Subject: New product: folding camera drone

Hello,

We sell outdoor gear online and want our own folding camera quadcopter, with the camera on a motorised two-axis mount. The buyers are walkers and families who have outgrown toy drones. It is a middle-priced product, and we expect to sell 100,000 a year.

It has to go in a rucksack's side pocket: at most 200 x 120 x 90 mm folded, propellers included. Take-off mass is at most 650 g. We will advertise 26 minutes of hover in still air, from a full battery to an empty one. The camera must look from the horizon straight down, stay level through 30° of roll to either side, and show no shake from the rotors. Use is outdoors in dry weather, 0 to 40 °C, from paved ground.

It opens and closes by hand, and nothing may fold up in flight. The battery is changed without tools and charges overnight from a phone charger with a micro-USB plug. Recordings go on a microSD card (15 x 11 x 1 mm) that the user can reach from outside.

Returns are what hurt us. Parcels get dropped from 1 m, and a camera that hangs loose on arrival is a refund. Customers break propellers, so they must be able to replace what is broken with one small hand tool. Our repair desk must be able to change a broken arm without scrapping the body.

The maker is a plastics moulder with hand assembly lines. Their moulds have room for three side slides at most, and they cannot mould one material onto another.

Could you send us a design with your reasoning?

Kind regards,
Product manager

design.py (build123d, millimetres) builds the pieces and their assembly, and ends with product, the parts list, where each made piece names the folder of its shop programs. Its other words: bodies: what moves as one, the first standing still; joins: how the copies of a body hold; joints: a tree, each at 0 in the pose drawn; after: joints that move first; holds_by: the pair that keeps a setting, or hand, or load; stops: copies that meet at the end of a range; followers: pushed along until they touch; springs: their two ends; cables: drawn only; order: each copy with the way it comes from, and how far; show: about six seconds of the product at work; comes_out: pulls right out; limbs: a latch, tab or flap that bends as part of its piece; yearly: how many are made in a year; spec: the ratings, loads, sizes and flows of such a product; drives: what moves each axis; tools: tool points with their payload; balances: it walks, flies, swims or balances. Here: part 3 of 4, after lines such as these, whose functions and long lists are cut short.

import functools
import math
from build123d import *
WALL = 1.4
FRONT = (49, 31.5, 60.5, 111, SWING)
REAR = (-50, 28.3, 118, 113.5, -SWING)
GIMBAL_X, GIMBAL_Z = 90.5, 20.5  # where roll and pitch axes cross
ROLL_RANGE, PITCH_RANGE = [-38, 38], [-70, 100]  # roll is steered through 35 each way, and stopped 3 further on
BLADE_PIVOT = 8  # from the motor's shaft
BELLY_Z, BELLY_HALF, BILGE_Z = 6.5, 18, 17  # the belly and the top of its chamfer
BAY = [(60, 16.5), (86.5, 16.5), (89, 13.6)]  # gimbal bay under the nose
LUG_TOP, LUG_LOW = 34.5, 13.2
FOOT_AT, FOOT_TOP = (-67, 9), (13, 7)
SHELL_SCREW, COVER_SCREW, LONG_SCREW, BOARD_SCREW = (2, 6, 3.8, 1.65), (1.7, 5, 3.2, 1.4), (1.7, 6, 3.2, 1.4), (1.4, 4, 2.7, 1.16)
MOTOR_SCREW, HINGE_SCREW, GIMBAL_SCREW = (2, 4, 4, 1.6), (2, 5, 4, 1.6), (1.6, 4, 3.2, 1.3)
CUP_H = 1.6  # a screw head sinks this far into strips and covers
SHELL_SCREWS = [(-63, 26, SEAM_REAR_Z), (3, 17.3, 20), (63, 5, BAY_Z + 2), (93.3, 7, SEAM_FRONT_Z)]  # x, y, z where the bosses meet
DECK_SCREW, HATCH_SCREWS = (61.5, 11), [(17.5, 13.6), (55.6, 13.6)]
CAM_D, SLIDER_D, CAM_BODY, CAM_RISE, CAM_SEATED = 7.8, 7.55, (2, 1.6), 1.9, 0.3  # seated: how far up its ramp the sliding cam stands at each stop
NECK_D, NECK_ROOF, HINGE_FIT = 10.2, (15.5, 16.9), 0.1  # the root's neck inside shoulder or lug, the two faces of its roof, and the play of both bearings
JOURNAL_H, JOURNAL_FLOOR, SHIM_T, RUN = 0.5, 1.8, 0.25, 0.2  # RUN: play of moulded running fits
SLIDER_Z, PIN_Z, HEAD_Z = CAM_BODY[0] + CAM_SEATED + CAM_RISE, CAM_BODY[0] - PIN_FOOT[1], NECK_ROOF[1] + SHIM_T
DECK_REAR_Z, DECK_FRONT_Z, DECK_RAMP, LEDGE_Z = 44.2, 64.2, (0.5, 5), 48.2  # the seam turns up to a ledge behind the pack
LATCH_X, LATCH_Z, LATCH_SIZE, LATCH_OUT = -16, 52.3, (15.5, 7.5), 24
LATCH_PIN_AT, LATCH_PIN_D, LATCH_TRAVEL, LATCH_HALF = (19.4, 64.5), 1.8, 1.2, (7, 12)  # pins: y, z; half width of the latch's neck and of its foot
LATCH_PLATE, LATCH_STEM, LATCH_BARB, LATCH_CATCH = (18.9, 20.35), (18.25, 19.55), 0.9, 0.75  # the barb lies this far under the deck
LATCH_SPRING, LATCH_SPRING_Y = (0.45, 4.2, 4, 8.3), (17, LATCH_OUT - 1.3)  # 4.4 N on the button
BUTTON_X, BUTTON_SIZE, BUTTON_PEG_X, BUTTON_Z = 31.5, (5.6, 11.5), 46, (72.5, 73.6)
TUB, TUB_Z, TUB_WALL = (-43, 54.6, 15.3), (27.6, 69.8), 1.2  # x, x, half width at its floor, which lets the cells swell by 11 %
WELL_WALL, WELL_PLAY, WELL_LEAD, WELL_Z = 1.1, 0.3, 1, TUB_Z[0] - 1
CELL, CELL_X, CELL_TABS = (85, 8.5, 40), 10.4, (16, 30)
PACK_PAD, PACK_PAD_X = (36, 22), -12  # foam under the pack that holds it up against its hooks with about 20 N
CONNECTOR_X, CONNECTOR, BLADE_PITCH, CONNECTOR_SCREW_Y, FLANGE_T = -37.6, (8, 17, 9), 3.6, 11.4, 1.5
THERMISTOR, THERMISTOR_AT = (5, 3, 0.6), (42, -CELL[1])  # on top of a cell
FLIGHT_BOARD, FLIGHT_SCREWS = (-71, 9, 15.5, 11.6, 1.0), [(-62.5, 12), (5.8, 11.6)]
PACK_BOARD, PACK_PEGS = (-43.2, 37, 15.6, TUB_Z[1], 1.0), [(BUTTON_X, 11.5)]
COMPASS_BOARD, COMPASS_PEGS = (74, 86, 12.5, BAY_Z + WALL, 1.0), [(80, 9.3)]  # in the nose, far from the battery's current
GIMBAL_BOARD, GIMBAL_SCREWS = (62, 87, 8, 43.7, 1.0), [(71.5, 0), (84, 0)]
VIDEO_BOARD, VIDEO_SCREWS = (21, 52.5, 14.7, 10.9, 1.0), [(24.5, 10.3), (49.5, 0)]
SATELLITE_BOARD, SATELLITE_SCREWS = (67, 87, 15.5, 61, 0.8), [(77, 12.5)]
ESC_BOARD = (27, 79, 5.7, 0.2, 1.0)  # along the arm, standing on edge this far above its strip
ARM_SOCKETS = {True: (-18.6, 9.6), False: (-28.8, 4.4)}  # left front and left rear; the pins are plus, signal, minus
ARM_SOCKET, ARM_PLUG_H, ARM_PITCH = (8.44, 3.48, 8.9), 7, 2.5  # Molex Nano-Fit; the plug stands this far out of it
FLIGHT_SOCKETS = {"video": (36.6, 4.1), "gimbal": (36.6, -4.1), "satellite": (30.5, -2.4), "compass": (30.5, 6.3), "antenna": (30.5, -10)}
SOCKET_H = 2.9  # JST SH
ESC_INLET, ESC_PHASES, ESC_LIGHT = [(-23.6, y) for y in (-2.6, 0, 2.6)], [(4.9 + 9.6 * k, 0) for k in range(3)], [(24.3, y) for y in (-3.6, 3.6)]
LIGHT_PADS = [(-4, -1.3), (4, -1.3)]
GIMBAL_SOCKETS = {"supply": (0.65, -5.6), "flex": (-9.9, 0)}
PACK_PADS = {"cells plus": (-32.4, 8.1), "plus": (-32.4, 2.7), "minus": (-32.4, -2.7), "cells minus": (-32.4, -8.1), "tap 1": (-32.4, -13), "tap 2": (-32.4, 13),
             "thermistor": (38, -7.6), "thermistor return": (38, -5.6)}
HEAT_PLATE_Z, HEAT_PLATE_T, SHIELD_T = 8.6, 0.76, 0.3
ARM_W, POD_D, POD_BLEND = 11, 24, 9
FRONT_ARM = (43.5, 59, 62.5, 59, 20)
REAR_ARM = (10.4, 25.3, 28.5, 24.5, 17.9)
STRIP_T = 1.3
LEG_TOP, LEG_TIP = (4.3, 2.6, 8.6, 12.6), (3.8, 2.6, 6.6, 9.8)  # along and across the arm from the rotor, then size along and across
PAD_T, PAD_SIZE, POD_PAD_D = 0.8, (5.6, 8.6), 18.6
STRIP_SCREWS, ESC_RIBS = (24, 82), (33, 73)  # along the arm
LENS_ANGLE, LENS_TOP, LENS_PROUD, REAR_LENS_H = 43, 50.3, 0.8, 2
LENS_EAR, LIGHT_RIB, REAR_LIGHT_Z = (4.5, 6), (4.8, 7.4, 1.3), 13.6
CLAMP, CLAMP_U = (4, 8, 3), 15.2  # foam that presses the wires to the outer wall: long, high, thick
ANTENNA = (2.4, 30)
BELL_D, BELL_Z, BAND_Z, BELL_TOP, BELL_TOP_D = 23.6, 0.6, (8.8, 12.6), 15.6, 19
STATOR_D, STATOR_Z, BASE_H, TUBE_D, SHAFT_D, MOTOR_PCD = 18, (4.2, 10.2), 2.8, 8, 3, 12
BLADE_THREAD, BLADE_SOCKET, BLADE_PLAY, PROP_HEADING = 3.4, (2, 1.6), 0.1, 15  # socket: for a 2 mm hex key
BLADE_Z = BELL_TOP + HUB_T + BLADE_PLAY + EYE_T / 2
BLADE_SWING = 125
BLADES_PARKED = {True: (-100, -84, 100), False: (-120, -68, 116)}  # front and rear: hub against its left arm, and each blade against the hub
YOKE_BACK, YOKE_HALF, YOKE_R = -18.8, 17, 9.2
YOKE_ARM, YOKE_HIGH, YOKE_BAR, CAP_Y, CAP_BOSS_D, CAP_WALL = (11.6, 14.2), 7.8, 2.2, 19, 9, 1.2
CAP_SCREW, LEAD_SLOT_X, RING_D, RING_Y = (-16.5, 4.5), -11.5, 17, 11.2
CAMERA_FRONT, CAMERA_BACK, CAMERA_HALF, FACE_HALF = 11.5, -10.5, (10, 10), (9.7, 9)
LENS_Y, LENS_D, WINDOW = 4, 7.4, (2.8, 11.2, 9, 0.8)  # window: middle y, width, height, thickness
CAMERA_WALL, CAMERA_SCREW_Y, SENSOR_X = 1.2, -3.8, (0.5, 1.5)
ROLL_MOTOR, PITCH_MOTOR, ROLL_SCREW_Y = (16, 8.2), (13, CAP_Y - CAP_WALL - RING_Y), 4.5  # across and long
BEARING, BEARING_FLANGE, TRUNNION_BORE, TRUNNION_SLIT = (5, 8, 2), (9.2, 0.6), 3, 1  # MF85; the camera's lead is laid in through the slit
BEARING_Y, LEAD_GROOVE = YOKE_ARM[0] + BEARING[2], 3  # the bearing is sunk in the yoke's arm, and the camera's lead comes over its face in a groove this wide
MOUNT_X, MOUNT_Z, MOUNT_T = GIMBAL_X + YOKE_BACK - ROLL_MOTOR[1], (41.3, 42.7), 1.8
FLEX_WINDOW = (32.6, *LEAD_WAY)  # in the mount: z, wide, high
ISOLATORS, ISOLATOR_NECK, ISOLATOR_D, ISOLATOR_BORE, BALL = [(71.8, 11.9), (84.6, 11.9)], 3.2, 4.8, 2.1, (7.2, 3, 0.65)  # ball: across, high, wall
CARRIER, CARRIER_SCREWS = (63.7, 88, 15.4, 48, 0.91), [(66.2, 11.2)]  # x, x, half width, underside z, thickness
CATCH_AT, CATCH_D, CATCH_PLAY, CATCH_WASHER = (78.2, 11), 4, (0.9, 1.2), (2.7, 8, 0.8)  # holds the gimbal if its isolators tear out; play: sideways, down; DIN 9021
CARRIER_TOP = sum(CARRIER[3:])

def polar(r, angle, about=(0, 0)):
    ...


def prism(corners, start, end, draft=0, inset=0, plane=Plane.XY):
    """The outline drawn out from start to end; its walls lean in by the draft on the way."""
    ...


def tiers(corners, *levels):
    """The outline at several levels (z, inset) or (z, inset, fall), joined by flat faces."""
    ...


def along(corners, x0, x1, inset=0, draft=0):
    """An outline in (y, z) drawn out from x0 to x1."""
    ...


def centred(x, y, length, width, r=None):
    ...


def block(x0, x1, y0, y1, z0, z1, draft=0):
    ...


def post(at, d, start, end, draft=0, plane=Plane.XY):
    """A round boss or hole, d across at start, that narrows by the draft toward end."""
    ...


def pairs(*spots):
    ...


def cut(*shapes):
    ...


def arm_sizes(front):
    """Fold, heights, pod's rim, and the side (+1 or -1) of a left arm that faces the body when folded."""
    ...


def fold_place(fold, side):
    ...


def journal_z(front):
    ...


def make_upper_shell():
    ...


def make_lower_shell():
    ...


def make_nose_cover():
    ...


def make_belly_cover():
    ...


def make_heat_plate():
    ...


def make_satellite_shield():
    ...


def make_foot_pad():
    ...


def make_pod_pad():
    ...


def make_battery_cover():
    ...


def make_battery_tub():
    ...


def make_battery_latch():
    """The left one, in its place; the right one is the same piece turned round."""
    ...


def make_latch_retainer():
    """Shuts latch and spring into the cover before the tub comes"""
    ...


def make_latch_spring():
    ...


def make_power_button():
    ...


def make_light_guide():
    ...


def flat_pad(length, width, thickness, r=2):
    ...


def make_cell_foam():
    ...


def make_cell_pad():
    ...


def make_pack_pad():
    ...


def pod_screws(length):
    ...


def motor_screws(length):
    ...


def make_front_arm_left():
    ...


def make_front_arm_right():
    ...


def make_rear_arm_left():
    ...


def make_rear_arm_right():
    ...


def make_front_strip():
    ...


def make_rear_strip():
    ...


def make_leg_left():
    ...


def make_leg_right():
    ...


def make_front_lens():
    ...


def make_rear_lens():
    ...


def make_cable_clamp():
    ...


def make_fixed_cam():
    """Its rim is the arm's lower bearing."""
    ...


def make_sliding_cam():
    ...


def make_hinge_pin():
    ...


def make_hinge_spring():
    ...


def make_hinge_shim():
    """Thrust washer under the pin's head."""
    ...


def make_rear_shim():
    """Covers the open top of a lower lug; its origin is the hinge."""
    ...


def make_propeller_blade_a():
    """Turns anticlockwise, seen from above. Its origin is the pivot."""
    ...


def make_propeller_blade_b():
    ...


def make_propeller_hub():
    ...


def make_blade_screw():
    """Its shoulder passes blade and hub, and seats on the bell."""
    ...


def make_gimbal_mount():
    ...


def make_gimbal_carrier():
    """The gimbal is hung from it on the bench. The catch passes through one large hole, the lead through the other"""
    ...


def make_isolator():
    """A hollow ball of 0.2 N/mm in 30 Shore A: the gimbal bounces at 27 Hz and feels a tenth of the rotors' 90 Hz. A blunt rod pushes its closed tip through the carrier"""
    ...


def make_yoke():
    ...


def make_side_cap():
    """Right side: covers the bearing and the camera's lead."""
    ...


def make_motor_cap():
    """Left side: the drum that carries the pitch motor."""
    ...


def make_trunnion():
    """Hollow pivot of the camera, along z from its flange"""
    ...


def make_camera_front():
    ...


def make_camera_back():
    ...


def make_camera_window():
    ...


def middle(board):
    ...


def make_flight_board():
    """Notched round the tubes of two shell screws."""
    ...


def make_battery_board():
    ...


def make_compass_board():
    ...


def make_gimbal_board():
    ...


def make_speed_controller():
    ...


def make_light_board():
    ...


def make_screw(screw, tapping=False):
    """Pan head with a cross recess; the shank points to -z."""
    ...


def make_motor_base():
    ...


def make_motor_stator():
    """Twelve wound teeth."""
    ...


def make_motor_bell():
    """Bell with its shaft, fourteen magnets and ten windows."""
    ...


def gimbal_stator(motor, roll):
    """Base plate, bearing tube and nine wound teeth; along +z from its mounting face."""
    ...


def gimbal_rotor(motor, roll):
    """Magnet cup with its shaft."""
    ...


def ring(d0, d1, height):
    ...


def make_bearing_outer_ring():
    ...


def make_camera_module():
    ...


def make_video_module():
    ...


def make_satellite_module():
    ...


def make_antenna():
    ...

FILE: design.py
def make_cell():
    with BuildPart() as cell:
        with BuildSketch(Plane.YZ.offset(-CELL[0] / 2)):
            with Locations((0, CELL[2] / 2)):
                RectangleRounded(*CELL[1:], 1.5)
        extrude(amount=CELL[0])
        add([block(-CELL[0] / 2 - 2.5, -CELL[0] / 2, -0.2, 0.2, z, z + 6) for z in CELL_TABS])  # tabs
    return cell.part


def contact_blades(grow=0, top=7):
    return [block(-2.2 - grow, 2.2 + grow, y - 0.3 - grow, y + 0.3 + grow, -1, top) for y in [(k - 1.5) * BLADE_PITCH for k in range(4)]]


def make_battery_plug():
    """Stands on the flight board, soldered and screwed. Its origin is the underside of the pack."""
    foot, plan = sum(FLIGHT_BOARD[3:]) - TUB_Z[0], centred(0, 0, *CONNECTOR[:2], 0.6)
    with BuildPart() as plug:
        add([tiers(plan, (foot, 0), (-0.7, 0), (-0.4, 0.3)), prism(centred(0, 0, 5, 2 * CONNECTOR_SCREW_Y + 5, 2), foot, foot + FLANGE_T), *contact_blades()])
        cut(*[post(at, LONG_SCREW[0] + 0.2, foot - 1, foot + 2) for at in pairs((0, CONNECTOR_SCREW_Y))])
    return plug.part


def make_battery_socket():
    """Its ears are screwed down to the tub's floor."""
    ear = TUB_WALL + CUP_H
    with BuildPart() as socket:
        add([tiers(centred(0, 0, *CONNECTOR[:2], 0.6), (TUB_WALL, 0.4), (TUB_WALL + 0.4, 0), (TUB_WALL + CONNECTOR[2], 0)), prism(centred(0, 0, 4.4, 2 * CONNECTOR_SCREW_Y + 4.4, 2), ear, ear + 5)])
        cut(*contact_blades(0.04, 8), *[post(at, 0.8 * COVER_SCREW[0], ear, ear + 4.5) for at in pairs((0, CONNECTOR_SCREW_Y))])
    return socket.part


def make_arm_socket():
    """Shrouded header with a catch on its +y side."""
    long, wide, high = ARM_SOCKET
    with BuildPart() as socket:
        add([block(-long / 2, long / 2, -wide / 2, wide / 2, 0, high), along([(wide / 2, high - 2.5), (wide / 2 + 0.6, high - 2.5), (wide / 2, high - 0.8)], -1.2, 1.2)])
        cut(block(0.5 - long / 2, long / 2 - 0.5, 0.5 - wide / 2, wide / 2 - 0.5, 2.5, high))
    return socket.part


def make_arm_plug():
    """Crimp housing with its latch; the origin is that of its socket."""
    (long, wide, high), top = ARM_SOCKET, ARM_SOCKET[2] + ARM_PLUG_H
    latch = [(0, top - 2), (0, top - 1), (1.5, top - 1), (1.5, high - 3.8), (0.6, high - 3.8), (0.05, high - 3), (0.05, high - 2.55), (0.7, high - 2.55), (0.7, top - 2)]
    with BuildPart() as plug:
        add([block(-long / 2, long / 2, -wide / 2, wide / 2, high, top), block(0.55 - long / 2, long / 2 - 0.55, 0.55 - wide / 2, wide / 2 - 0.55, 2.7, high)])
        add(along([(wide / 2 + y, z) for y, z in latch], -1.5, 1.5))
    return plug.part


def make_thermistor():
    return flat_pad(*THERMISTOR, 1)


# ---- Places. Arms 1 to 4 are front left, front right, rear left and rear right.
ARMS = {1: (True, 1), 2: (True, -1), 3: (False, 1), 4: (False, -1)}
ARM_NAMES = {1: "front left", 2: "front right", 3: "rear left", 4: "rear right"}
SPIN = {1: -1, 2: 1, 3: 1, 4: -1}  # +1: anticlockwise from above
FRONTS, REARS = (1, 2), (3, 4)
UP, DOWN, AHEAD, BEHIND, LEFT, RIGHT = (0, 0, 1), (0, 0, -1), (1, 0, 0), (-1, 0, 0), (0, 1, 0), (0, -1, 0)
GIMBAL = Location((GIMBAL_X, 0, GIMBAL_Z))


def facing(point, way, x_dir=None):
    """Puts a piece's origin at the point, with its +z that way."""
    return Location(Plane(point, x_dir=x_dir, z_dir=way))


def sizes(k):
    return arm_sizes(ARMS[k][0])


def arm_place(k, u=0, v=0, z=0):
    front, side = ARMS[k]
    return fold_place(sizes(k)[0], side) * Location((u, side * v, z))


def arm_point(k, u=0, v=0, z=0):
    return tuple(arm_place(k, u, v, z).position)


def hinge_place(k, z=0, share=0):
    """On the hinge, z above its journal, turned by that share of the swing."""
    return arm_place(k, z=journal_z(ARMS[k][0]) + z) * Rot(0, 0, ARMS[k][1] * sizes(k)[0][4] * share)


def motor_place(k):
    return arm_place(k, sizes(k)[0][3], 0, sizes(k)[2])


def rotor_place(k, z=0):
    return Location(motor_place(k).position + Vector(0, 0, z), (0, 0, PROP_HEADING))


def blade_places(k, z=BLADE_Z):
    return [rotor_place(k, z) * Rot(0, 0, turn) * Pos(BLADE_PIVOT, 0) for turn in (0, 180)]


def esc_place(k):
    """On edge amid the arm, with its parts' side toward the inner wall."""
    inner = sizes(k)[3] * ARMS[k][1]
    return arm_place(k, middle(ESC_BOARD), 0, sizes(k)[1][0] + ESC_BOARD[3] + ESC_BOARD[2]) * facing((0, -inner * ESC_BOARD[4] / 2, 0), (0, inner, 0), AHEAD)


def light_place(k):
    length, (u0, u1, _) = sizes(k)[0][3], LIGHT_RIB
    if ARMS[k][0]:
        return arm_place(k, length + u1 + 0.06, 0, (FRONT_ARM[0] + LENS_TOP) / 2) * facing((0, 0, 0), AHEAD, LEFT)
    return arm_place(k, length + u0 + 0.3, 0, REAR_LIGHT_Z) * facing((0, 0, 0), DOWN, LEFT)


def clamp_place(k):
    outward = -sizes(k)[3]
    return arm_place(k, CLAMP_U, outward * (ARM_W / 2 - WALL - CLAMP[2] - 0.1), journal_z(ARMS[k][0]) - JOURNAL_H + 0.5 + CLAMP[1] / 2) * facing((0, 0, 0), (0, outward * ARMS[k][1], 0), AHEAD)


def board_place(board):
    return Location((middle(board), 0, board[3]))


def socket_place(k):
    """Of an arm's lead."""
    front, side = ARMS[k]
    return Location((middle(FLIGHT_BOARD) + ARM_SOCKETS[front][0], side * ARM_SOCKETS[front][1], sum(FLIGHT_BOARD[3:])))


def from_below(spots, z):
    return [facing((x, y, z), DOWN) for x, y in pairs(*spots)]


def on_board(board, screws):
    return [Location((x, y, sum(board[3:]))) for x, y in pairs(*screws)]


def under_arm(k, spots, z):
    return [arm_place(k, u, v, z) * Rot(180, 0, 0) for u, v in spots]


if __name__ == "__main__":
    shell_screw, cover_screw, board_screw = (make_screw(screw, True) for screw in (SHELL_SCREW, COVER_SCREW, BOARD_SCREW))
    base, stator, bell, hub, blade_screw = make_motor_base(), make_motor_stator(), make_motor_bell(), make_propeller_hub(), make_blade_screw()
    fixed_cam, sliding_cam, hinge_pin, hinge_spring = make_fixed_cam(), make_sliding_cam(), make_hinge_pin(), make_hinge_spring()
    front_strip, rear_strip, front_lens, rear_lens, foot_pad = make_front_strip(), make_rear_strip(), make_front_lens(), make_rear_lens(), make_foot_pad()
    esc, light_board, blade_b, latch, cell, isolator = make_speed_controller(), make_light_board(), make_propeller_blade_b(), make_battery_latch(), make_cell(), make_isolator()

    roll_motor, pitch_motor = facing((MOUNT_X, 0, GIMBAL_Z), AHEAD, LEFT), facing((GIMBAL_X, CAP_Y - CAP_WALL, GIMBAL_Z), RIGHT, AHEAD)
    bearing, sunk_z = facing((GIMBAL_X, -BEARING_Y, GIMBAL_Z), LEFT), CUP_H - STRIP_T
    latches, retainer, cell_top = [Location(), Location((2 * LATCH_X, 0, 0), (0, 0, 180))], make_latch_retainer(), TUB_Z[0] + TUB_WALL + CELL[2]
    assembly = Compound(children=[
        Location() * make_lower_shell(),  # Lower shell-1
        Location() * make_upper_shell(),  # Upper shell-1
        Location() * make_nose_cover(),  # Nose cover-1
        Location() * make_belly_cover(),  # Belly cover-1
        *[facing((x, side * y, z - WALL), DOWN) * shell_screw for x, y, z in SHELL_SCREWS for side in (1, -1)],  # Shell screw
        *[place * shell_screw for place in from_below([DECK_SCREW], DECK_FRONT_Z - WALL)],  # Deck screw
        *[place * cover_screw for place in from_below(HATCH_SCREWS, BELLY_Z + CUP_H)],  # Belly screw
        *[Location((x, y, 0), (0, 0, 90)) * foot_pad for x, y in pairs((FOOT_AT[0] - 1, FOOT_AT[1]))],  # Foot pad
        board_place(FLIGHT_BOARD) * make_flight_board(),  # Flight board-1
        *[place * board_screw for place in on_board(FLIGHT_BOARD, FLIGHT_SCREWS)],  # Flight board screw
        *[socket_place(k) * make_arm_socket() for k in ARMS],  # Arm socket
        *[socket_place(k) * make_arm_plug() for k in ARMS],  # Arm plug
        board_place(COMPASS_BOARD) * make_compass_board(),  # Compass board-1
        board_place(SATELLITE_BOARD) * make_satellite_module(),  # Satellite module-1
        board_place(SATELLITE_BOARD) * Pos(0, 0, -SHIELD_T) * make_satellite_shield(),  # Satellite shield-1
        *[place * board_screw for place in from_below(SATELLITE_SCREWS, SATELLITE_BOARD[3] - SHIELD_T)],  # Satellite screw
        Location((middle(VIDEO_BOARD), 0, HEAT_PLATE_Z)) * make_heat_plate(),  # Heat plate-1
        board_place(VIDEO_BOARD) * make_video_module(),  # Video module-1
        *[place * board_screw for place in on_board(VIDEO_BOARD, VIDEO_SCREWS)],  # Video screw
        Location((CONNECTOR_X, 0, TUB_Z[0])) * make_battery_plug(),  # Battery plug-1
        *[place * Pos(0, 0, FLANGE_T) * make_screw(LONG_SCREW, True) for place in on_board(FLIGHT_BOARD, [(CONNECTOR_X, CONNECTOR_SCREW_Y)])],  # Plug screw
        Location((PACK_PAD_X, 0, WELL_Z)) * make_pack_pad(),  # Pack pad-1
        arm_place(1) * make_front_arm_left(),  # Front arm left-1
        arm_place(2) * make_front_arm_right(),  # Front arm right-1
        arm_place(3) * make_rear_arm_left(),  # Rear arm left-1
        arm_place(4) * make_rear_arm_right(),  # Rear arm right-1
        *[arm_place(k) * front_strip for k in FRONTS],  # Front strip
        *[arm_place(k) * rear_strip for k in REARS],  # Rear strip
        arm_place(1) * make_leg_left(),  # Leg left-1
        arm_place(2) * make_leg_right(),  # Leg right-1
        *[arm_place(k, FRONT[3] + LEG_TIP[0], -LEG_TIP[1]) * foot_pad for k in FRONTS],  # Foot pad
        *[arm_place(k, FRONT[3] + LEG_TIP[0] + 0.3, -LEG_TIP[1], PAD_T + STRIP_T) * make_antenna() for k in FRONTS],  # Antenna
        *[arm_place(k) * front_lens for k in FRONTS],  # Front lens
        *[arm_place(k, REAR[3]) * rear_lens for k in REARS],  # Rear lens
        *[arm_place(k, REAR[3], 0, REAR_ARM[0] - REAR_LENS_H - PAD_T) * make_pod_pad() for k in REARS],  # Pod pad
        *[place * cover_screw for k in ARMS for place in under_arm(k, [(u, 0) for u in STRIP_SCREWS], sizes(k)[1][0] + sunk_z)],  # Strip screw
        *[place * cover_screw for k in ARMS for place in under_arm(k, pod_screws(sizes(k)[0][3]), sizes(k)[1][0] + sunk_z)],  # Pod screw
        *[esc_place(k) * esc for k in ARMS],  # Speed controller
        *[light_place(k) * light_board for k in ARMS],  # Light board
        *[clamp_place(k) * make_cable_clamp() for k in ARMS],  # Cable clamp
        *[hinge_place(k, NECK_ROOF[1]) * make_hinge_shim() for k in ARMS],  # Hinge shim
        Location((REAR[0], REAR[1], LUG_LOW)) * make_rear_shim(),  # Rear shim-1
        Location((REAR[0], -REAR[1], LUG_LOW + SHIM_T), (180, 0, 0)) * make_rear_shim(),  # Rear shim-2
        *[hinge_place(k, share=0.5) * fixed_cam for k in ARMS],  # Fixed cam
        *[hinge_place(k, SLIDER_Z) * sliding_cam for k in ARMS],  # Sliding cam
        *[hinge_place(k, SLIDER_Z + CAM_BODY[1]) * hinge_spring for k in ARMS],  # Hinge spring
        *[hinge_place(k, PIN_Z) * hinge_pin for k in ARMS],  # Hinge pin
        *[hinge_place(k, -JOURNAL_FLOOR) * Rot(180, 0, 0) * make_screw(HINGE_SCREW) for k in ARMS],  # Hinge screw
        *[motor_place(k) * base for k in ARMS],  # Motor base
        *[motor_place(k) * stator for k in ARMS],  # Motor stator
        *[rotor_place(k) * bell for k in ARMS],  # Motor bell
        *[place * make_screw(MOTOR_SCREW) for k in ARMS for place in under_arm(k, motor_screws(sizes(k)[0][3]), sizes(k)[2] - WALL)],  # Motor screw
        *[rotor_place(k, BELL_TOP) * hub for k in ARMS],  # Propeller hub
        *[place * make_propeller_blade_a() for k in (2, 3) for place in blade_places(k)],  # Propeller blade A
        *[place * blade_b for k in (1, 4) for place in blade_places(k)],  # Propeller blade B
        *[place * blade_screw for k in ARMS for place in blade_places(k, BELL_TOP)],  # Blade screw
        Location() * make_gimbal_mount(),  # Gimbal mount-1
        *[Location((x, y, MOUNT_Z[0])) * isolator for x, y in pairs(*ISOLATORS)],  # Isolator
        board_place(CARRIER) * make_gimbal_carrier(),  # Gimbal carrier-1
        *[place * cover_screw for place in from_below(CARRIER_SCREWS, CARRIER[3])],  # Carrier screw
        Location((*CATCH_AT, CARRIER_TOP + CATCH_PLAY[1])) * ring(*CATCH_WASHER),  # Catch washer-1
        Location((*CATCH_AT, CARRIER_TOP + CATCH_PLAY[1] + CATCH_WASHER[2])) * shell_screw,  # Catch screw-1
        board_place(GIMBAL_BOARD) * make_gimbal_board(),  # Gimbal board-1
        *[place * board_screw for place in on_board(GIMBAL_BOARD, GIMBAL_SCREWS)],  # Gimbal board screw
        roll_motor * gimbal_stator(ROLL_MOTOR, True),  # Roll motor stator-1
        roll_motor * gimbal_rotor(ROLL_MOTOR, True),  # Roll motor rotor-1
        *[facing((MOUNT_X - MOUNT_T, y, GIMBAL_Z), BEHIND) * make_screw(GIMBAL_SCREW) for y in (ROLL_SCREW_Y, -ROLL_SCREW_Y)],  # Roll motor screw
        *[GIMBAL * facing((YOKE_BACK + YOKE_BAR, y, 0), AHEAD) * make_screw(GIMBAL_SCREW) for y in (ROLL_SCREW_Y, -ROLL_SCREW_Y)],  # Roll motor screw
        GIMBAL * make_yoke(),  # Yoke-1
        GIMBAL * make_side_cap(),  # Side cap-1
        GIMBAL * make_motor_cap(),  # Motor cap-1
        *[GIMBAL * facing((CAP_SCREW[0], YOKE_ARM[1] + 1.1, way * CAP_SCREW[1]), LEFT) * board_screw for way in (1, -1)],  # Cap screw
        pitch_motor * gimbal_stator(PITCH_MOTOR, False),  # Pitch motor stator-1
        pitch_motor * gimbal_rotor(PITCH_MOTOR, False),  # Pitch motor rotor-1
        bearing * make_bearing_outer_ring(),  # Pitch bearing outer ring-1
        bearing * ring(BEARING[0], BEARING[1] - 1.5, BEARING[2]),  # Pitch bearing inner ring-1
        bearing * make_trunnion(),  # Trunnion-1
        GIMBAL * make_camera_front(),  # Camera front-1
        GIMBAL * make_camera_back(),  # Camera back-1
        GIMBAL * make_camera_module(),  # Camera module-1
        GIMBAL * facing((CAMERA_FRONT - 0.2 - WINDOW[3], WINDOW[0], 0), AHEAD, LEFT) * make_camera_window(),  # Camera window-1
        GIMBAL * facing((SENSOR_X[0] - 1, CAMERA_SCREW_Y, 0), BEHIND) * make_screw(LONG_SCREW, True),  # Camera screw-1
        Location() * make_battery_tub(),  # Battery tub-1
        Location() * make_battery_cover(),  # Battery cover-1
        *[Location((CELL_X, k * CELL[1], TUB_Z[0] + TUB_WALL)) * cell for k in (-1, 0, 1)],  # Battery cell
        Location(((CELL_X - CELL[0] / 2 + PACK_BOARD[1]) / 2, 0, cell_top)) * make_cell_foam(),  # Cell foam-1
        *[facing((CELL_X, side * 1.5 * CELL[1], cell_top - CELL[2] / 2), (0, side, 0), AHEAD) * make_cell_pad() for side in (1, -1)],  # Cell pad
        Location((*THERMISTOR_AT, cell_top)) * make_thermistor(),  # Cell thermistor-1
        Location((CONNECTOR_X, 0, TUB_Z[0])) * make_battery_socket(),  # Battery socket-1
        board_place(PACK_BOARD) * make_battery_board(),  # Battery board-1
        *[place * cover_screw for place in from_below([(CONNECTOR_X, CONNECTOR_SCREW_Y)], TUB_Z[0] + CUP_H)],  # Socket screw
        Location() * make_power_button(),  # Power button-1
        Location() * make_light_guide(),  # Light guide-1
        *[place * latch for place in latches],  # Battery latch
        *[place * retainer for place in latches],  # Latch retainer
        *[facing((LATCH_X, side * LATCH_SPRING_Y[0], LATCH_Z), (0, side, 0)) * make_latch_spring() for side in (1, -1)],  # Latch spring
    ])


# ---- Cables
RED, BLACK_WIRE, WHITE, YELLOW, GREEN, FLEX = "red rubber", "black rubber", "white rubber", "yellow rubber", "green rubber", "#26221e plastic"
MAIN_WIRE, STRAP, ARM_WIRE, PHASE_WIRE, LIGHT_WIRE, COAX, SIGNAL_WIRE, FLEX_T = 2.4, 1.8, 1.3, 1.0, 0.6, 1.13, 0.6, 0.3  # main wires are 16 AWG, arm wires 22 AWG
LANE, BOARD_TOP = 3, sum(FLIGHT_BOARD[3:])  # wires lie this far beside the middle of an arm
BESIDE_WELL, SLACK = 17.65, 22  # y of the front arms' wires; a lead that is plugged before its end is fitted lies folded back this far
CAMERA_LOOP_R, CAMERA_LOOP_Z = 6.5, 17.5  # the camera's lead is plugged with the belly cover off, and lies in a loop over the video module


def lead(d, finish, *corners):
    """A cable through corners (body, point), each rounded to a little over three diameters."""
    points = [Vector(point) for _, point in corners]
    ways = [(b - a).normalized() for a, b in zip(points, points[1:])]
    through = [(corners[0][0], points[0], ways[0])]
    for (body, _), point, before, after in zip(corners[1:], points[1:], ways, ways[1:]):
        reach = 3.15 * d * math.tan(math.radians(before.get_angle(after)) / 2)
        through += [(body, point - before * reach, before), (body, point + after * reach, after)]
    through.append((corners[-1][0], points[-1], ways[-1]))
    return {"d": d, "finish": finish, "through": [[body, tuple(point), tuple(way)] for body, point, way in through]}


def ribbon(d, finishes, step, *corners):
    """Cores side by side, each a step from the last."""
    shifts = [Vector(step) * (n - (len(finishes) - 1) / 2) for n in range(len(finishes))]
    return [lead(d, finish, *[(body, Vector(point) + shift) for body, point in corners]) for finish, shift in zip(finishes, shifts)]


def on(body, *points, side=1):
    return [(body, (x, side * y, z)) for x, y, z in points]


def in_arm(k, *points):
    """Points along the arm, toward its outer wall, and up."""
    return [(f"{ARM_NAMES[k]} arm", arm_point(k, u, -sizes(k)[3] * v, z)) for u, v, z in points]


def flight_pad(at, above=0):
    return (middle(FLIGHT_BOARD) + at[0], at[1], BOARD_TOP + above)


def down_to(pad, z):
    return [(*pad[:2], z), pad]


def esc_pad(k, at):
    """How far along the arm, and how high, a pad of the speed controller lies."""
    return middle(ESC_BOARD) + at[0], (esc_place(k) * Pos(*at)).position.Z


def past_hinge(k, lane, z):
    """Out of the arm's root into the hull. Folding takes up a loop in the shoulder, or draws the wires from a loop in the tail."""
    front, side = ARMS[k]
    if front:
        x, run = 50.9 + 1.5 * lane, 24.2 - 1.5 * lane
        return [*in_arm(k, (11.3, LANE, z), (6.9, 7.8, z)), *on("frame", (71, 27, z + 10), (x + 1, 25.9, z + 10), (x, 25.9, z), (x, BESIDE_WELL, z), (x, BESIDE_WELL, run), (38, BESIDE_WELL, run), side=side)]
    x = -59.7 + 1.4 * lane
    return [*in_arm(k, (11.3, LANE, z), (6.6, 7.7, z)), *on("frame", (x, 24.4, z), (x, 18.8, z), (x, 15.4, 38), side=side)]


def to_plug(k, lane, z):
    """On from the hinge to the arm's plug in the tail, and into it from above."""
    front, side = ARMS[k]
    x, y, top = (socket_place(k) * Pos((lane - 2) * ARM_PITCH, 0, ARM_SOCKET[2] + ARM_PLUG_H)).position
    if front:
        way = [(20, BESIDE_WELL, z), (9, 12.6, z), (-3, 12.6, z), (-14, 18.8, z), (x, 18.8, z), (x, 18.8, top + 6), (x, abs(y), top + 6)]
    else:
        way = [(x, 15, top + 22), (x, abs(y), top + 22)]
    return on("frame", *way, (x, abs(y), top), side=side)


def arm_cables(k):
    (front, side), ((*_, length, _), (low, *_), pod, _) = ARMS[k], sizes(k)
    face, base, cables = ESC_BOARD[4] / 2, journal_z(front) - JOURNAL_H, []
    for lane, (at, finish) in enumerate(zip(ESC_INLET, (RED, WHITE, BLACK_WIRE)), 1):
        u, z = esc_pad(k, at)
        level = base + 5 + 0.57 * (z - esc_pad(k, (0, 0))[1])
        way = past_hinge(k, lane, level)
        cables.append(lead(ARM_WIRE, finish, *in_arm(k, (u, face, z), (u - 2.5, LANE, z + 0.3), (22, LANE, max(z + 0.3, level - 0.6))), *way, *to_plug(k, lane, way[-1][1][2])))
    for n, (at, finish) in enumerate(zip(ESC_PHASES, (RED, YELLOW, BLACK_WIRE))):
        (u, z), v, run = esc_pad(k, at), 1.3 * (n - 1), pod - 5.2
        level = z + 1.2 * (2 - n)
        cables.append(lead(PHASE_WIRE, finish, *in_arm(k, (u, face, z), (u + 2.8, LANE, level), (85.5, LANE, level), (length - 16, v, run), (length - 11, v, run), (length - 8.7, v, pod + STATOR_Z[0] - 1.1))))
    for at, pad, finish in zip(ESC_LIGHT, LIGHT_PADS, (RED, BLACK_WIRE)):
        (u, z), end = esc_pad(k, at), (light_place(k) * Pos(*pad)).position
        v, run = math.copysign(3.2, -sizes(k)[3] * side * pad[0]), pod - (5.6 if front else 3.9)
        last = [(length, v, run), (length + 4, 1.25 * v, end.Z)] if front else [(length - 1, v, run), (length + 2.2, 1.2 * v, run)]
        cables.append(lead(LIGHT_WIRE, finish, *in_arm(k, (u, -face, z), (u + 2.5, -LANE, z + 0.2), (85.5, -LANE, z + 0.2), (length - 17, v, low + 2.2), (length - 9, v, run), *last), (f"{ARM_NAMES[k]} arm", tuple(end))))
    if front:
        u, v, z = length + LEG_TIP[0] + 0.3, LEG_TIP[1], low + 2.2
        way = past_hinge(k, 0, base + 1.9)
        run = way[-1][1][2]
        to_video = [(20, BESIDE_WELL, run), (20, 9.5, run), *down_to((30, 7, sum(VIDEO_BOARD[3:]) + 2.2), run - 4)]  # folded back, to be plugged with the belly cover off
        end = to_video if side > 0 else [(20, -BESIDE_WELL, run), (9, -10, run), *down_to(flight_pad(FLIGHT_SOCKETS["antenna"], 1.2), run)]
        cables.append(lead(COAX, "grey rubber", *in_arm(k, (u, v, PAD_T + STRIP_T + ANTENNA[1]), (u, v, z), (length - 20, LANE + 0.3, z), (18, LANE + 0.3, z)), *way, *on("frame", *end)))
    return cables


def body_cables():
    def to_socket(name, z, slack=SLACK):
        x, y, top = flight_pad(FLIGHT_SOCKETS[name], SOCKET_H)
        return [(x - slack, y, z), (x - slack, y, top + 2.6), *down_to((x, y, top), top + 2.6)] if slack else down_to((x, y, top), z)

    chute, board, supply = BAY[0][0] - 1.8, sum(GIMBAL_BOARD[3:]) + 0.9, middle(GIMBAL_BOARD) + GIMBAL_SOCKETS["supply"][0]
    compass, satellite, video, over = sum(COMPASS_BOARD[3:]) + 1.6, SATELLITE_BOARD[3] + 0.4, sum(VIDEO_BOARD[3:]) + 1.1, CARRIER_TOP + 2.6
    lane, cores = FLIGHT_SOCKETS["compass"][1], (RED, BLACK_WIRE, WHITE, YELLOW, GREEN)
    ways = [[(COMPASS_BOARD[0], 0, compass), (chute, 0, compass), (chute, 0, 45), (chute, lane, 35), (chute, lane, 24.4), *to_socket("compass", 24.4, 0)],
            [(SATELLITE_BOARD[0], 0, satellite), (chute - 0.8, 0, satellite), (chute - 0.8, 0, 24.4), *to_socket("satellite", 24.4)],
            [(supply, -7.2, board), (CATCH_AT[0] - 0.5, -CATCH_AT[1], board), (CATCH_AT[0] - 0.5, -CATCH_AT[1], over), (72, -5.6, over), (chute, -5.6, over), (chute, -5.6, 22.4), *to_socket("gimbal", 22.4)],
            [(VIDEO_BOARD[0], 4.1, video), (15, 4.1, video), (11, 4.1, 22.4), *to_socket("video", 22.4)]]
    return [core for way, count in zip(ways, (5, 4, 4, 4)) for core in ribbon(SIGNAL_WIRE, cores[:count], (0, 0.65, 0), *on("frame", *way))]


def gimbal_cables():
    """Through the mount's window, in a bow round the roll motor, over the yoke's bar and out through its arms."""
    x, z, behind, cap = GIMBAL_X, GIMBAL_Z, MOUNT_X - MOUNT_T - 1.4, YOKE_ARM[1] + 0.8
    start = lambda y: on("frame", (GIMBAL_BOARD[0] + 0.6, y, sum(GIMBAL_BOARD[3:]) + 0.5), (behind, y, sum(GIMBAL_BOARD[3:]) + 0.5), (behind, y, FLEX_WINDOW[0]))
    bow = lambda side: [*on("frame", (MOUNT_X + 2.5, 2, FLEX_WINDOW[0]), side=side),
                        *on("yoke", (MOUNT_X + 4, 10.5, z + 7.5), (MOUNT_X + 6.5, 10, z + 8.8), (x - 15.3, 7.5, z + 8.8), (x - 15.3, 7.5, z), (x - 13.4, 10.6, z), (x + LEAD_SLOT_X, 10.6, z), (x + LEAD_SLOT_X, cap, z), side=side)]
    loop = [(*polar(CAMERA_LOOP_R, angle, (VIDEO_BOARD[1] - SLACK + CAMERA_LOOP_R, 0)), CAMERA_LOOP_Z) for angle in range(90, 271, 30)]
    video = on("frame", (VIDEO_BOARD[1] - 2, 6, sum(VIDEO_BOARD[3:])), (VIDEO_BOARD[1] - 8, CAMERA_LOOP_R, CAMERA_LOOP_Z), *loop, (behind - 5, -2, CAMERA_LOOP_Z), (behind, -2, 26), (behind, -2, FLEX_WINDOW[0]))
    to_camera = [*bow(-1), *on("yoke", (x - 3, -cap, z), (x, -cap - 1, z)), *on("camera", (x + 0.6, -7.7, z))]
    return [*ribbon(FLEX_T, [FLEX] * 3, (0, 0.4, 0), *start(0), *on("frame", (MOUNT_X + 0.8, 0, FLEX_WINDOW[0]), (MOUNT_X + 0.8, 0, z + ROLL_MOTOR[0] / 2))),
            *ribbon(FLEX_T, [FLEX] * 3, (0.1, 0.1, 0.3), *start(2), *bow(1), *on("yoke", (x - 7.9, cap, z), (x - PITCH_MOTOR[0] / 2, CAP_Y - CAP_WALL - 1.05, z))),
            *[core for source, lift in ((video, 0), (start(-2), 0.6)) for core in ribbon(FLEX_T, [FLEX] * 2, (0.1, 0.1, 0.3), *source, *[(body, Vector(point) + (0, 0, lift)) for body, point in to_camera])]]


def pack_cables():
    pad = lambda name: (middle(PACK_BOARD) + PACK_PADS[name][0], PACK_PADS[name][1], PACK_BOARD[3])
    tab = lambda n, z, out=1.2, aside=0: (CELL_X - CELL[0] / 2 - out, n * CELL[1] + aside, TUB_Z[0] + TUB_WALL + z + 3)
    low, high, top = *CELL_TABS, TUB_Z[0] + TUB_WALL + CONNECTOR[2]
    sensor = lambda aside: (THERMISTOR_AT[0] - THERMISTOR[0] / 2, THERMISTOR_AT[1] + aside, TUB_Z[0] + TUB_WALL + CELL[2] + THERMISTOR[2] / 2)
    ways = [(MAIN_WIRE, RED, tab(1, high, 2.3, -0.2), pad("cells plus")), (MAIN_WIRE, BLACK_WIRE, tab(-1, low, 2.3, 0.2), (CONNECTOR_X, -CELL[1], 58), pad("cells minus")),
            *[(MAIN_WIRE, finish, (CONNECTOR_X, side * BLADE_PITCH, top), (CONNECTOR_X - 1, side * 1.3, 54), pad(name)) for finish, side, name in ((RED, 1, "plus"), (BLACK_WIRE, -1, "minus"))],
            (STRAP, "nickel", tab(-1, high, 1, 0.2), tab(0, high, 1, -0.2)), (STRAP, "nickel", tab(0, low, 1, 0.2), tab(1, low, 1, -0.2)),
            (LIGHT_WIRE, YELLOW, tab(-1, high, 1.5, -0.2), pad("tap 1")), (LIGHT_WIRE, WHITE, tab(1, low, 1.5, 0.2), pad("tap 2")),
            (FLEX_T, WHITE, sensor(-0.6), pad("thermistor")), (FLEX_T, WHITE, sensor(0.6), pad("thermistor return"))]
    return [lead(d, finish, *on("battery", *ends)) for d, finish, *ends in ways]


# ---- Product
GREY, ARM_GREY, DARK, BLACK = "#767b87 plastic", "#666972 plastic", "#47484c plastic", "#2b2b2e plastic"
MOTOR = "brushless outrunner motor 1806, 1500 KV, 11.1 V, 8 A peak, shaft 3, two ball bearings"
ROLL_DRIVE = "brushless gimbal motor 1303, direct drive, 20 ohm, 5 V 0.25 A, with linear Hall angle sensors as encoder"
PITCH_DRIVE = "brushless gimbal motor 1002, direct drive, 20 ohm, 5 V 0.25 A, with linear Hall angle sensors as encoder"


def made(name, material, finish, **more):
    return {name: {"folder": name.lower().replace(" ", "_"), "material": material, "finish": finish, **more}}


def tapped(d, pitch, *holes):
    return [{"male": False, "d": d, "pitch": pitch, "from": start, "to": end} for start, end in holes]


def copies(name, *numbers):
    return [f"{name}-{n}" for n in numbers]


def share(name, k, count):
    """The copies that belong to arm k."""
    return copies(name, *range(count * (k - 1) + 1, count * k + 1))


def arm_copy(k):
    return ARM_NAMES[k].capitalize().replace(" ", " arm ") + "-1"


def handed(name, k):
    return f"Front {name}-{k}" if k in FRONTS else f"Rear {name}-{k - 2}"


def blades(k):
    return share("Propeller blade A" if SPIN[k] > 0 else "Propeller blade B", 1 if k in FRONTS else 2, 2)


def leg(k):
    return "Leg left-1" if k == 1 else "Leg right-1"


def put(names, way=None, travel=25, **more):
    step = {"put": [names] if isinstance(names, str) else list(names), **more}
    return {**step, "from": way, "travel": travel} if way else step


def arm_steps(k):
    steps = [put(arm_copy(k)), put([f"Motor base-{k}", f"Motor stator-{k}", f"Motor bell-{k}"], UP), put(share("Motor screw", k, 3), DOWN), put(f"Speed controller-{k}", DOWN),
             put(f"Light board-{k}", DOWN), put(f"Cable clamp-{k}", DOWN), put(handed("strip", k), DOWN), put(share("Strip screw", k, 2), DOWN), put(handed("lens", k), DOWN)]
    if k in REARS:
        return [*steps, put(share("Pod screw", k, 2), DOWN), put(f"Pod pad-{k - 2}", DOWN)]
    group = {"group": f"leg {k}", "steps": [put(leg(k)), put(f"Antenna-{k}", UP, 50), put(f"Foot pad-{k + 2}", DOWN)]}
    return [*steps, group, put(f"@leg {k}", DOWN), put(share("Pod screw", k, 2), DOWN, 55)]


def cartridge_steps(k):
    """The fixed cam is pressed on the pin's foot, which shuts the spring in."""
    return [put(f"Hinge shim-{k}", UP), put(f"Hinge pin-{k}", UP), *[put(f"{name}-{k}", DOWN) for name in ("Hinge spring", "Sliding cam", "Fixed cam")]]


def arm_copies(k):
    steps = [inner for step in arm_steps(k) for inner in step.get("steps", [step])]
    return [name for step in steps for name in step["put"] if not name.startswith(("@", "Motor bell"))]


def blades_folded(k):
    """Rotor and blades turned so that both blades lie back along the arm."""
    name, (front, side) = ARM_NAMES[k], ARMS[k]
    hub, first, second = BLADES_PARKED[front]
    return {f"{name} rotor": side * (sizes(k)[0][2] + hub) - PROP_HEADING, f"{name} blade 1": side * first, f"{name} blade 2": side * second}


def swing(k):
    return ARMS[k][1] * sizes(k)[0][4]


def arm_joints(k):
    name, hinge = ARM_NAMES[k], arm_point(k, z=journal_z(ARMS[k][0]))
    first = {**blades_folded(k + 2), f"{ARM_NAMES[k + 2]} fold": swing(k + 2)} if k in FRONTS else {}
    return [{"name": f"{name} fold", "type": "hinge", "on": "frame", "moves": f"{name} arm", "at": hinge, "axis": UP, "range": sorted([0, swing(k)]), "holds_by": [f"Sliding cam-{k}", f"Fixed cam-{k}"], "after": {**first, **blades_folded(k)}, "lifted": k in FRONTS},
            {"name": f"{name} cam", "type": "slide", "on": f"{name} arm", "moves": f"{name} cam", "at": hinge, "axis": UP, "range": [0, CAM_RISE - CAM_SEATED]},
            {"name": f"{name} rotor", "type": "hinge", "on": f"{name} arm", "moves": f"{name} rotor", "at": tuple(rotor_place(k, BELL_TOP / 2).position), "axis": UP},
            *[{"name": f"{name} blade {n}", "type": "hinge", "on": f"{name} rotor", "moves": f"{name} blade {n}", "at": tuple(place.position), "axis": UP, "range": [-BLADE_SWING, BLADE_SWING]} for n, place in enumerate(blade_places(k), 1)]]


def airframe_steps():
    return [
        {"group": "flight board", "steps": [put("Flight board-1"), put("Battery plug-1", UP), put(copies("Arm socket", *ARMS), UP)]},
        put("Lower shell-1"), put(copies("Foot pad", 1, 2), DOWN), put("@flight board", UP, 60), put(copies("Flight board screw", 1, 2, 3, 4), UP, 50), put(copies("Plug screw", 1, 2), UP, 50),
        put("Compass board-1", UP), put(copies("Rear shim", 1, 2), UP, 45),
        *[step for k in ARMS for step in ({"group": f"arm {k}", "steps": [*arm_steps(k), *cartridge_steps(k)]}, put(f"@arm {k}", UP, 60))],
        put(copies("Hinge screw", *ARMS), DOWN, 45), put(copies("Arm plug", *ARMS), UP, 45),
        {"group": "nose", "steps": [put("Nose cover-1"), put("Satellite module-1", DOWN), put("Satellite shield-1", DOWN), put(copies("Satellite screw", 1, 2), DOWN)]},
        {"group": "top", "steps": [put("Upper shell-1"), put("Pack pad-1", UP, 55), put("@nose", UP), put(copies("Deck screw", 1, 2), DOWN, 45)]},
        put("@top", UP, 60), put(copies("Shell screw", *range(1, 9)), DOWN, 55),
        {"group": "camera", "steps": [put("Camera front-1"), put("Camera window-1", AHEAD), put("Camera module-1", BEHIND), put("Camera back-1", BEHIND), put("Camera screw-1", BEHIND)]},
        {"group": "pitch drive", "steps": [put("Motor cap-1"), put(["Pitch motor stator-1", "Pitch motor rotor-1"], RIGHT)]},
        {"group": "gimbal", "steps": [
            put("Gimbal mount-1"), put(["Roll motor stator-1", "Roll motor rotor-1"], AHEAD, 30), put(copies("Roll motor screw", 1, 2), BEHIND), put("Yoke-1", AHEAD), put(copies("Roll motor screw", 3, 4), AHEAD, 35),
            put(["Pitch bearing outer ring-1", "Pitch bearing inner ring-1"], RIGHT), put("@camera", AHEAD, 30), put("Trunnion-1", RIGHT), put("@pitch drive", LEFT), put(copies("Cap screw", 1, 2), LEFT), put("Side cap-1", RIGHT),
            put("Gimbal board-1", UP), put(copies("Gimbal board screw", 1, 2), UP), put(copies("Isolator", 1, 2, 3, 4), UP), put("Gimbal carrier-1", UP), put("Catch washer-1", UP), put("Catch screw-1", UP)]},
        put("@gimbal", DOWN, 55), put(copies("Carrier screw", 1, 2), DOWN, 50),
        {"group": "belly", "steps": [put("Belly cover-1"), put("Heat plate-1", UP), put("Video module-1", UP), put(copies("Video screw", 1, 2, 3), UP)]},
        put("@belly", DOWN), put(copies("Belly screw", 1, 2, 3, 4), DOWN),
        put(copies("Propeller hub", *ARMS), UP), put([blade for k in ARMS for blade in blades(k)], UP), put(copies("Blade screw", *range(1, 9)), UP),
    ]


def rotors(turns):
    return {f"{ARM_NAMES[k]} rotor": SPIN[k] * 360 * turns for k in ARMS}


def parked(turns):
    """All blades folded, after so many turns of the rotors."""
    return {joint: angle + rotors(turns).get(joint, 0) for k in ARMS for joint, angle in blades_folded(k).items()}


product = {
    "name": "Folding camera quadcopter drone with two-axis gimbal",
    "yearly": 100000,
    "pieces": {
        **made("Lower shell", "PC-ABS", GREY), **made("Upper shell", "PC-ABS", GREY), **made("Nose cover", "PC-ABS", GREY), **made("Belly cover", "PC-ABS", GREY),
        **made("Front arm left", "PA6-GF30", ARM_GREY), **made("Front arm right", "PA6-GF30", ARM_GREY), **made("Rear arm left", "PA6-GF30", ARM_GREY), **made("Rear arm right", "PA6-GF30", ARM_GREY),
        **made("Front strip", "PA6-GF30", ARM_GREY), **made("Rear strip", "PA6-GF30", ARM_GREY), **made("Leg left", "PA6-GF30", ARM_GREY), **made("Leg right", "PA6-GF30", ARM_GREY),
        **made("Front lens", "PC", "#eef0f6 plastic"), **made("Rear lens", "PC", "#eef0f6 plastic"),
        **made("Foot pad", "rubber EPDM", "black rubber"), **made("Pod pad", "rubber EPDM", "black rubber"), **made("Cable clamp", "foam", "black foam"),
        **made("Hinge shim", "PET", BLACK), **made("Rear shim", "PET", BLACK),
        **made("Fixed cam", "zinc", "zinc"), **made("Sliding cam", "acetal (POM)", "white plastic"), **made("Hinge spring", "stainless steel 304", "stainless steel"),
        **made("Hinge pin", "cold-heading steel C10C", "zinc steel", threads=tapped(2, 0.4, ((0, 0, 0), (0, 0, 4)))),
        **made("Propeller hub", "PA6-GF30", DARK), **made("Propeller blade A", "PA6-GF30", DARK), **made("Propeller blade B", "PA6-GF30", DARK),
        **made("Blade screw", "bolt steel 23MnB4", "zinc steel", threads=[{"male": True, "d": 2, "pitch": 0.4, "from": (0, 0, -0.5), "to": (0, 0, -BLADE_THREAD)}]),
        **made("Gimbal mount", "PC-ABS", BLACK), **made("Gimbal carrier", "aluminium 5052-H32", "aluminium"), **made("Isolator", "silicone", "grey rubber"), **made("Yoke", "PC-ABS", DARK), **made("Side cap", "PC-ABS", DARK), **made("Motor cap", "PC-ABS", DARK),
        **made("Trunnion", "PC-ABS", BLACK), **made("Camera front", "PC-ABS", BLACK), **made("Camera back", "PC-ABS", BLACK), **made("Camera window", "PC", "clear"),
        **made("Battery tub", "PC-ABS V0", GREY), **made("Battery cover", "PC-ABS V0", GREY), **made("Battery latch", "PC-ABS", GREY), **made("Latch retainer", "PC-ABS", GREY), **made("Latch spring", "stainless steel 304", "stainless steel"),
        **made("Power button", "PC-ABS", GREY), **made("Light guide", "PC", "clear"), **made("Cell foam", "foam", "black foam"), **made("Cell pad", "foam", "black foam"), **made("Pack pad", "foam", "black foam"),
        **made("Heat plate", "aluminium 5052-H32", "black anodised"), **made("Satellite shield", "copper", "copper"),
        **{name: piece for board in ("Flight board", "Speed controller", "Light board", "Compass board", "Gimbal board", "Battery board") for name, piece in made(board, "FR4", "green plastic").items()},
        **{name: {"bought": "TAPPING 2x6"} for name in ("Shell screw", "Deck screw", "Catch screw")},
        **{name: {"bought": "TAPPING 1.7x5"} for name in ("Belly screw", "Socket screw", "Carrier screw", "Strip screw", "Pod screw")}, **{name: {"bought": "TAPPING 1.7x6"} for name in ("Camera screw", "Plug screw")},
        **{name: {"bought": "TAPPING 1.4x4"} for name in ("Flight board screw", "Satellite screw", "Video screw", "Gimbal board screw", "Cap screw")},
        "Hinge screw": {"bought": "ISO7045 M2x5"}, "Motor screw": {"bought": "ISO7045 M2x4"}, "Roll motor screw": {"bought": "ISO7045 M1.6x4"},

        "Motor base": {"bought": MOTOR, "material": "aluminium", "finish": "black anodised", "grams": 3.5, "threads": tapped(2, 0.4, *[((*at, 0), (*at, BASE_H)) for at in motor_screws(0)])},
        "Motor stator": {"bought": MOTOR, "material": "copper on silicon steel", "finish": "copper", "grams": 9},
        "Motor bell": {"bought": MOTOR, "material": "aluminium and steel", "finish": "aluminium", "grams": 9.5, "threads": tapped(2, 0.4, *[((x, 0, BELL_TOP - 0.5), (x, 0, BAND_Z[1] - 0.6)) for x in (-BLADE_PIVOT, BLADE_PIVOT)])},
        "Roll motor stator": {"bought": ROLL_DRIVE, "material": "copper on silicon steel", "finish": "copper", "grams": 4, "threads": tapped(1.6, 0.35, *[((x, 0, 0), (x, 0, 2.6)) for x in (-ROLL_SCREW_Y, ROLL_SCREW_Y)])},
        "Roll motor rotor": {"bought": ROLL_DRIVE, "material": "aluminium and steel", "finish": "black anodised", "grams": 3.5, "threads": tapped(1.6, 0.35, *[((x, 0, ROLL_MOTOR[1]), (x, 0, ROLL_MOTOR[1] - 2.4)) for x in (-ROLL_SCREW_Y, ROLL_SCREW_Y)])},
        "Pitch motor stator": {"bought": PITCH_DRIVE, "material": "copper on silicon steel", "finish": "copper", "grams": 2.2},
        "Pitch motor rotor": {"bought": PITCH_DRIVE, "material": "aluminium and steel", "finish": "black anodised", "grams": 2.3},
        **{name: {"bought": "miniature flanged ball bearing MF85, 5 x 8 x 2", "material": "bearing steel", "finish": "steel", "grams": 0.15} for name in ("Pitch bearing outer ring", "Pitch bearing inner ring")},
        "Camera module": {"bought": "4K camera module, 8 megapixel, 100 degree f/2.15 lens, with inertial sensor, on a micro-coaxial lead, 3.3 V 0.5 W", "material": "glass and plastic", "finish": "#1c1636 plastic", "grams": 5},
        "Video module": {"bought": "5 GHz Wi-Fi 4K video module with microSD socket, 5 V 2.5 W", "material": "FR4", "finish": "#1f3f66 plastic", "grams": 11},
        "Satellite module": {"bought": "GPS and GLONASS module with 18 mm patch antenna, 5 V 0.2 W", "material": "ceramic and FR4", "finish": "#c9a37a plastic", "grams": 9},
        "Antenna": {"bought": "2.4 and 5 GHz sleeve dipole antenna on 1.13 coaxial lead", "material": "brass", "finish": "brass", "grams": 1},
        "Battery cell": {"bought": "lithium polymer pouch cell 854085, 3.7 V, 2.5 Ah, 9.25 Wh, three in series", "material": "lithium polymer in foil", "finish": "aluminium", "grams": 54},
        "Battery plug": {"bought": "battery blade plug for circuit boards, 4 blades, 40 A", "material": "nylon and brass", "finish": "black plastic", "grams": 3.5},
        "Battery socket": {"bought": "battery blade socket with screw ears, 4 contacts, 40 A", "material": "nylon and brass", "finish": "black plastic", "grams": 2.7},
        "Arm socket": {"bought": "Molex Nano-Fit 105309 upright header, 3 pins, keyed, 8 A", "material": "nylon and brass", "finish": "black plastic", "grams": 0.4},
        "Arm plug": {"bought": "Molex Nano-Fit 105307 plug, 3 crimp contacts, keyed and latching, 8 A", "material": "nylon and brass", "finish": "white plastic", "grams": 0.5},
        "Cell thermistor": {"bought": "10k NTC film thermistor on leads", "material": "polyimide", "finish": "#b8742a plastic", "grams": 0.05},
        "Catch washer": {"bought": "large washer DIN 9021, 2.7 x 8 x 0.8", "material": "stainless steel", "finish": "stainless steel", "grams": 0.3},
    },
    "bodies": {
        "frame": [],
        **{f"{ARM_NAMES[k]} arm": arm_copies(k) for k in ARMS},
        **{f"{ARM_NAMES[k]} cam": [f"Sliding cam-{k}"] for k in ARMS},
        **{f"{ARM_NAMES[k]} rotor": [f"Motor bell-{k}", f"Propeller hub-{k}", *share("Blade screw", k, 2)] for k in ARMS},
        **{f"{ARM_NAMES[k]} blade {n}": [blade] for k in ARMS for n, blade in enumerate(blades(k), 1)},
        "yoke": ["Roll motor rotor-1", "Yoke-1", "Side cap-1", "Motor cap-1", "Pitch motor stator-1", "Pitch bearing outer ring-1", *copies("Cap screw", 1, 2), *copies("Roll motor screw", 3, 4)],
        "camera": ["Pitch motor rotor-1", "Pitch bearing inner ring-1", "Trunnion-1", "Camera front-1", "Camera back-1", "Camera module-1", "Camera window-1", "Camera screw-1"],
        "battery": ["Battery tub-1", "Battery cover-1", *copies("Battery cell", 1, 2, 3), "Cell foam-1", "Cell thermistor-1", "Battery socket-1", "Battery board-1", "Power button-1", "Light guide-1",
                    *[f"{name}-{n}" for name in ("Cell pad", "Socket screw", "Latch spring", "Latch retainer") for n in (1, 2)]],
        "left latch": ["Battery latch-1"], "right latch": ["Battery latch-2"],
    },
    "joins": [
        *[[f"Foot pad-{n}", on, "glue"] for n, on in enumerate(["Lower shell-1", "Lower shell-1", leg(1), leg(2)], 1)],
        *[[f"Pod pad-{n}", f"Rear lens-{n}", "glue"] for n in (1, 2)], *[[f"Antenna-{k}", leg(k), "glue"] for k in FRONTS],
        *[[f"{name}-{k}", arm_copy(k), "glue"] for name in ("Light board", "Cable clamp") for k in ARMS], *[[f"Rear shim-{n}", "Lower shell-1", "glue"] for n in (1, 2)],
        *[[f"Isolator-{n}", on, "snap"] for n in range(1, 5) for on in ("Gimbal mount-1", "Gimbal carrier-1")],
        *[join for k in ARMS for join in ([f"Hinge pin-{k}", f"Fixed cam-{k}", "press"], [f"Arm socket-{k}", "Flight board-1", "solder"], [f"Arm plug-{k}", f"Arm socket-{k}", "snap"])],
        ["Battery plug-1", "Flight board-1", "solder"], ["Compass board-1", "Lower shell-1", "glue"], ["Pack pad-1", "Upper shell-1", "glue"],
        ["Side cap-1", "Yoke-1", "glue"], ["Pitch motor stator-1", "Motor cap-1", "glue"], ["Pitch bearing outer ring-1", "Yoke-1", "glue"], ["Pitch bearing inner ring-1", "Trunnion-1", "glue"],
        ["Trunnion-1", "Camera front-1", "glue"], ["Pitch motor rotor-1", "Camera front-1", "glue"], ["Camera window-1", "Camera front-1", "glue"],
        *[[screw, f"{nut}-{k}", "glue"] for name, nut, count in (("Motor screw", "Motor base", 3), ("Blade screw", "Motor bell", 2), ("Hinge screw", "Hinge pin", 1)) for k in ARMS for screw in share(name, k, count)],
        *[[screw, nut, "glue"] for k, nut in ((1, "Roll motor stator-1"), (2, "Roll motor rotor-1")) for screw in share("Roll motor screw", k, 2)],
        # Cells, pads and foam are held by double-sided acrylic tape
        *[[f"Battery cell-{n}", "Battery cell-2", "glue"] for n in (1, 3)], *[[f"Battery cell-{n}", "Battery tub-1", "glue"] for n in (1, 2, 3)],
        *[[name, f"Battery cell-{n}", "glue"] for name, n in (("Cell foam-1", 2), ("Cell pad-1", 3), ("Cell pad-2", 1))], ["Battery board-1", "Cell foam-1", "glue"],
        # The thermistor is bedded on its cell in neutral-cure, heat-conducting silicone, which bonds to polyimide and to the pouch
        ["Cell thermistor-1", "Battery cell-1", "glue"],
        ["Power button-1", "Battery cover-1", "glue"], ["Light guide-1", "Battery cover-1", "glue"],
        # Tub and retainers are solvent-cemented to the cover, PC-ABS to PC-ABS
        ["Battery tub-1", "Battery cover-1", "glue"], *[[f"Latch retainer-{n}", "Battery cover-1", "glue"] for n in (1, 2)],
    ],
    "joints": [
        *[joint for k in ARMS for joint in arm_joints(k)],
        {"name": "gimbal roll", "type": "hinge", "on": "frame", "moves": "yoke", "at": (MOUNT_X + ROLL_MOTOR[1] / 2, 0, GIMBAL_Z), "axis": AHEAD, "range": ROLL_RANGE},
        {"name": "gimbal pitch", "type": "hinge", "on": "yoke", "moves": "camera", "at": (GIMBAL_X, 0, GIMBAL_Z), "axis": LEFT, "range": PITCH_RANGE},
        {"name": "battery", "type": "slide", "on": "frame", "moves": "battery", "at": (CELL_X, 0, DECK_REAR_Z), "axis": UP, "range": [0, 50], "comes_out": True, "after": {"left latch": LATCH_TRAVEL, "right latch": LATCH_TRAVEL}, "holds_by": ["Battery latch-1", "Upper shell-1"]},
        *[{"name": f"{name} latch", "type": "slide", "on": "battery", "moves": f"{name} latch", "at": (LATCH_X, side * LATCH_PLATE[1], LATCH_Z), "axis": (0, -side, 0), "range": [0, LATCH_TRAVEL]} for name, side in (("left", 1), ("right", -1))],
    ],
    "stops": [*[{"joint": f"{ARM_NAMES[k]} fold", "at": at, "between": [arm_copy(k), "Lower shell-1"]} for k in ARMS for at in (0, swing(k))],
              *[{"joint": f"{name} latch", "at": at, "between": [f"Battery latch-{n}", on]} for n, name in ((1, "left"), (2, "right")) for at, on in ((0, "Battery cover-1"), (LATCH_TRAVEL, f"Latch retainer-{n}"))],
              *[{"joint": "gimbal roll", "at": at, "between": ["Yoke-1", "Gimbal mount-1"]} for at in ROLL_RANGE]],
    "limbs": [{"name": "power button", "of": "Power button-1", "box": [(BUTTON_X - 7, -8, BUTTON_Z[0] - 1), (BUTTON_PEG_X - 3, 8, 78)], "at": (BUTTON_PEG_X - 2.5, 0, sum(BUTTON_Z) / 2), "axis": RIGHT, "range": [0, 1.8]}],
    "followers": [{"joint": f"{ARM_NAMES[k]} cam", "between": [f"Sliding cam-{k}", f"Fixed cam-{k}"], "toward": -1} for k in ARMS],
    "springs": [*[{"copy": f"Hinge spring-{k}", "from": [f"{ARM_NAMES[k]} cam", tuple(hinge_place(k, SLIDER_Z + CAM_BODY[1]).position)], "to": [f"{ARM_NAMES[k]} arm", tuple(hinge_place(k, NECK_ROOF[0]).position)]} for k in ARMS],
                *[{"copy": f"Latch spring-{n}", "from": ["battery", (LATCH_X, side * LATCH_SPRING_Y[0], LATCH_Z)], "to": [f"{name} latch", (LATCH_X, side * LATCH_SPRING_Y[1], LATCH_Z)]} for n, name, side in ((1, "left", 1), (2, "right", -1))]],
    "drives": [*[{"joint": f"{ARM_NAMES[k]} rotor", "by": [f"Motor stator-{k}", f"Motor bell-{k}"], "rated": 0.035, "peak": 0.05, "speed": 54000} for k in ARMS],
               # what stators of 13 x 3 and 10 x 2 give on 5 V
               {"joint": "gimbal roll", "by": ["Roll motor stator-1", "Roll motor rotor-1"], "rated": 0.0025, "peak": 0.004, "speed": 120},
               {"joint": "gimbal pitch", "by": ["Pitch motor stator-1", "Pitch motor rotor-1"], "rated": 0.001, "peak": 0.0018, "speed": 120}],
    "tools": [{"on": "Camera front-1", "at": (GIMBAL_X + CAMERA_FRONT, LENS_Y, GIMBAL_Z), "payload_kg": 0}],
    "balances": True,
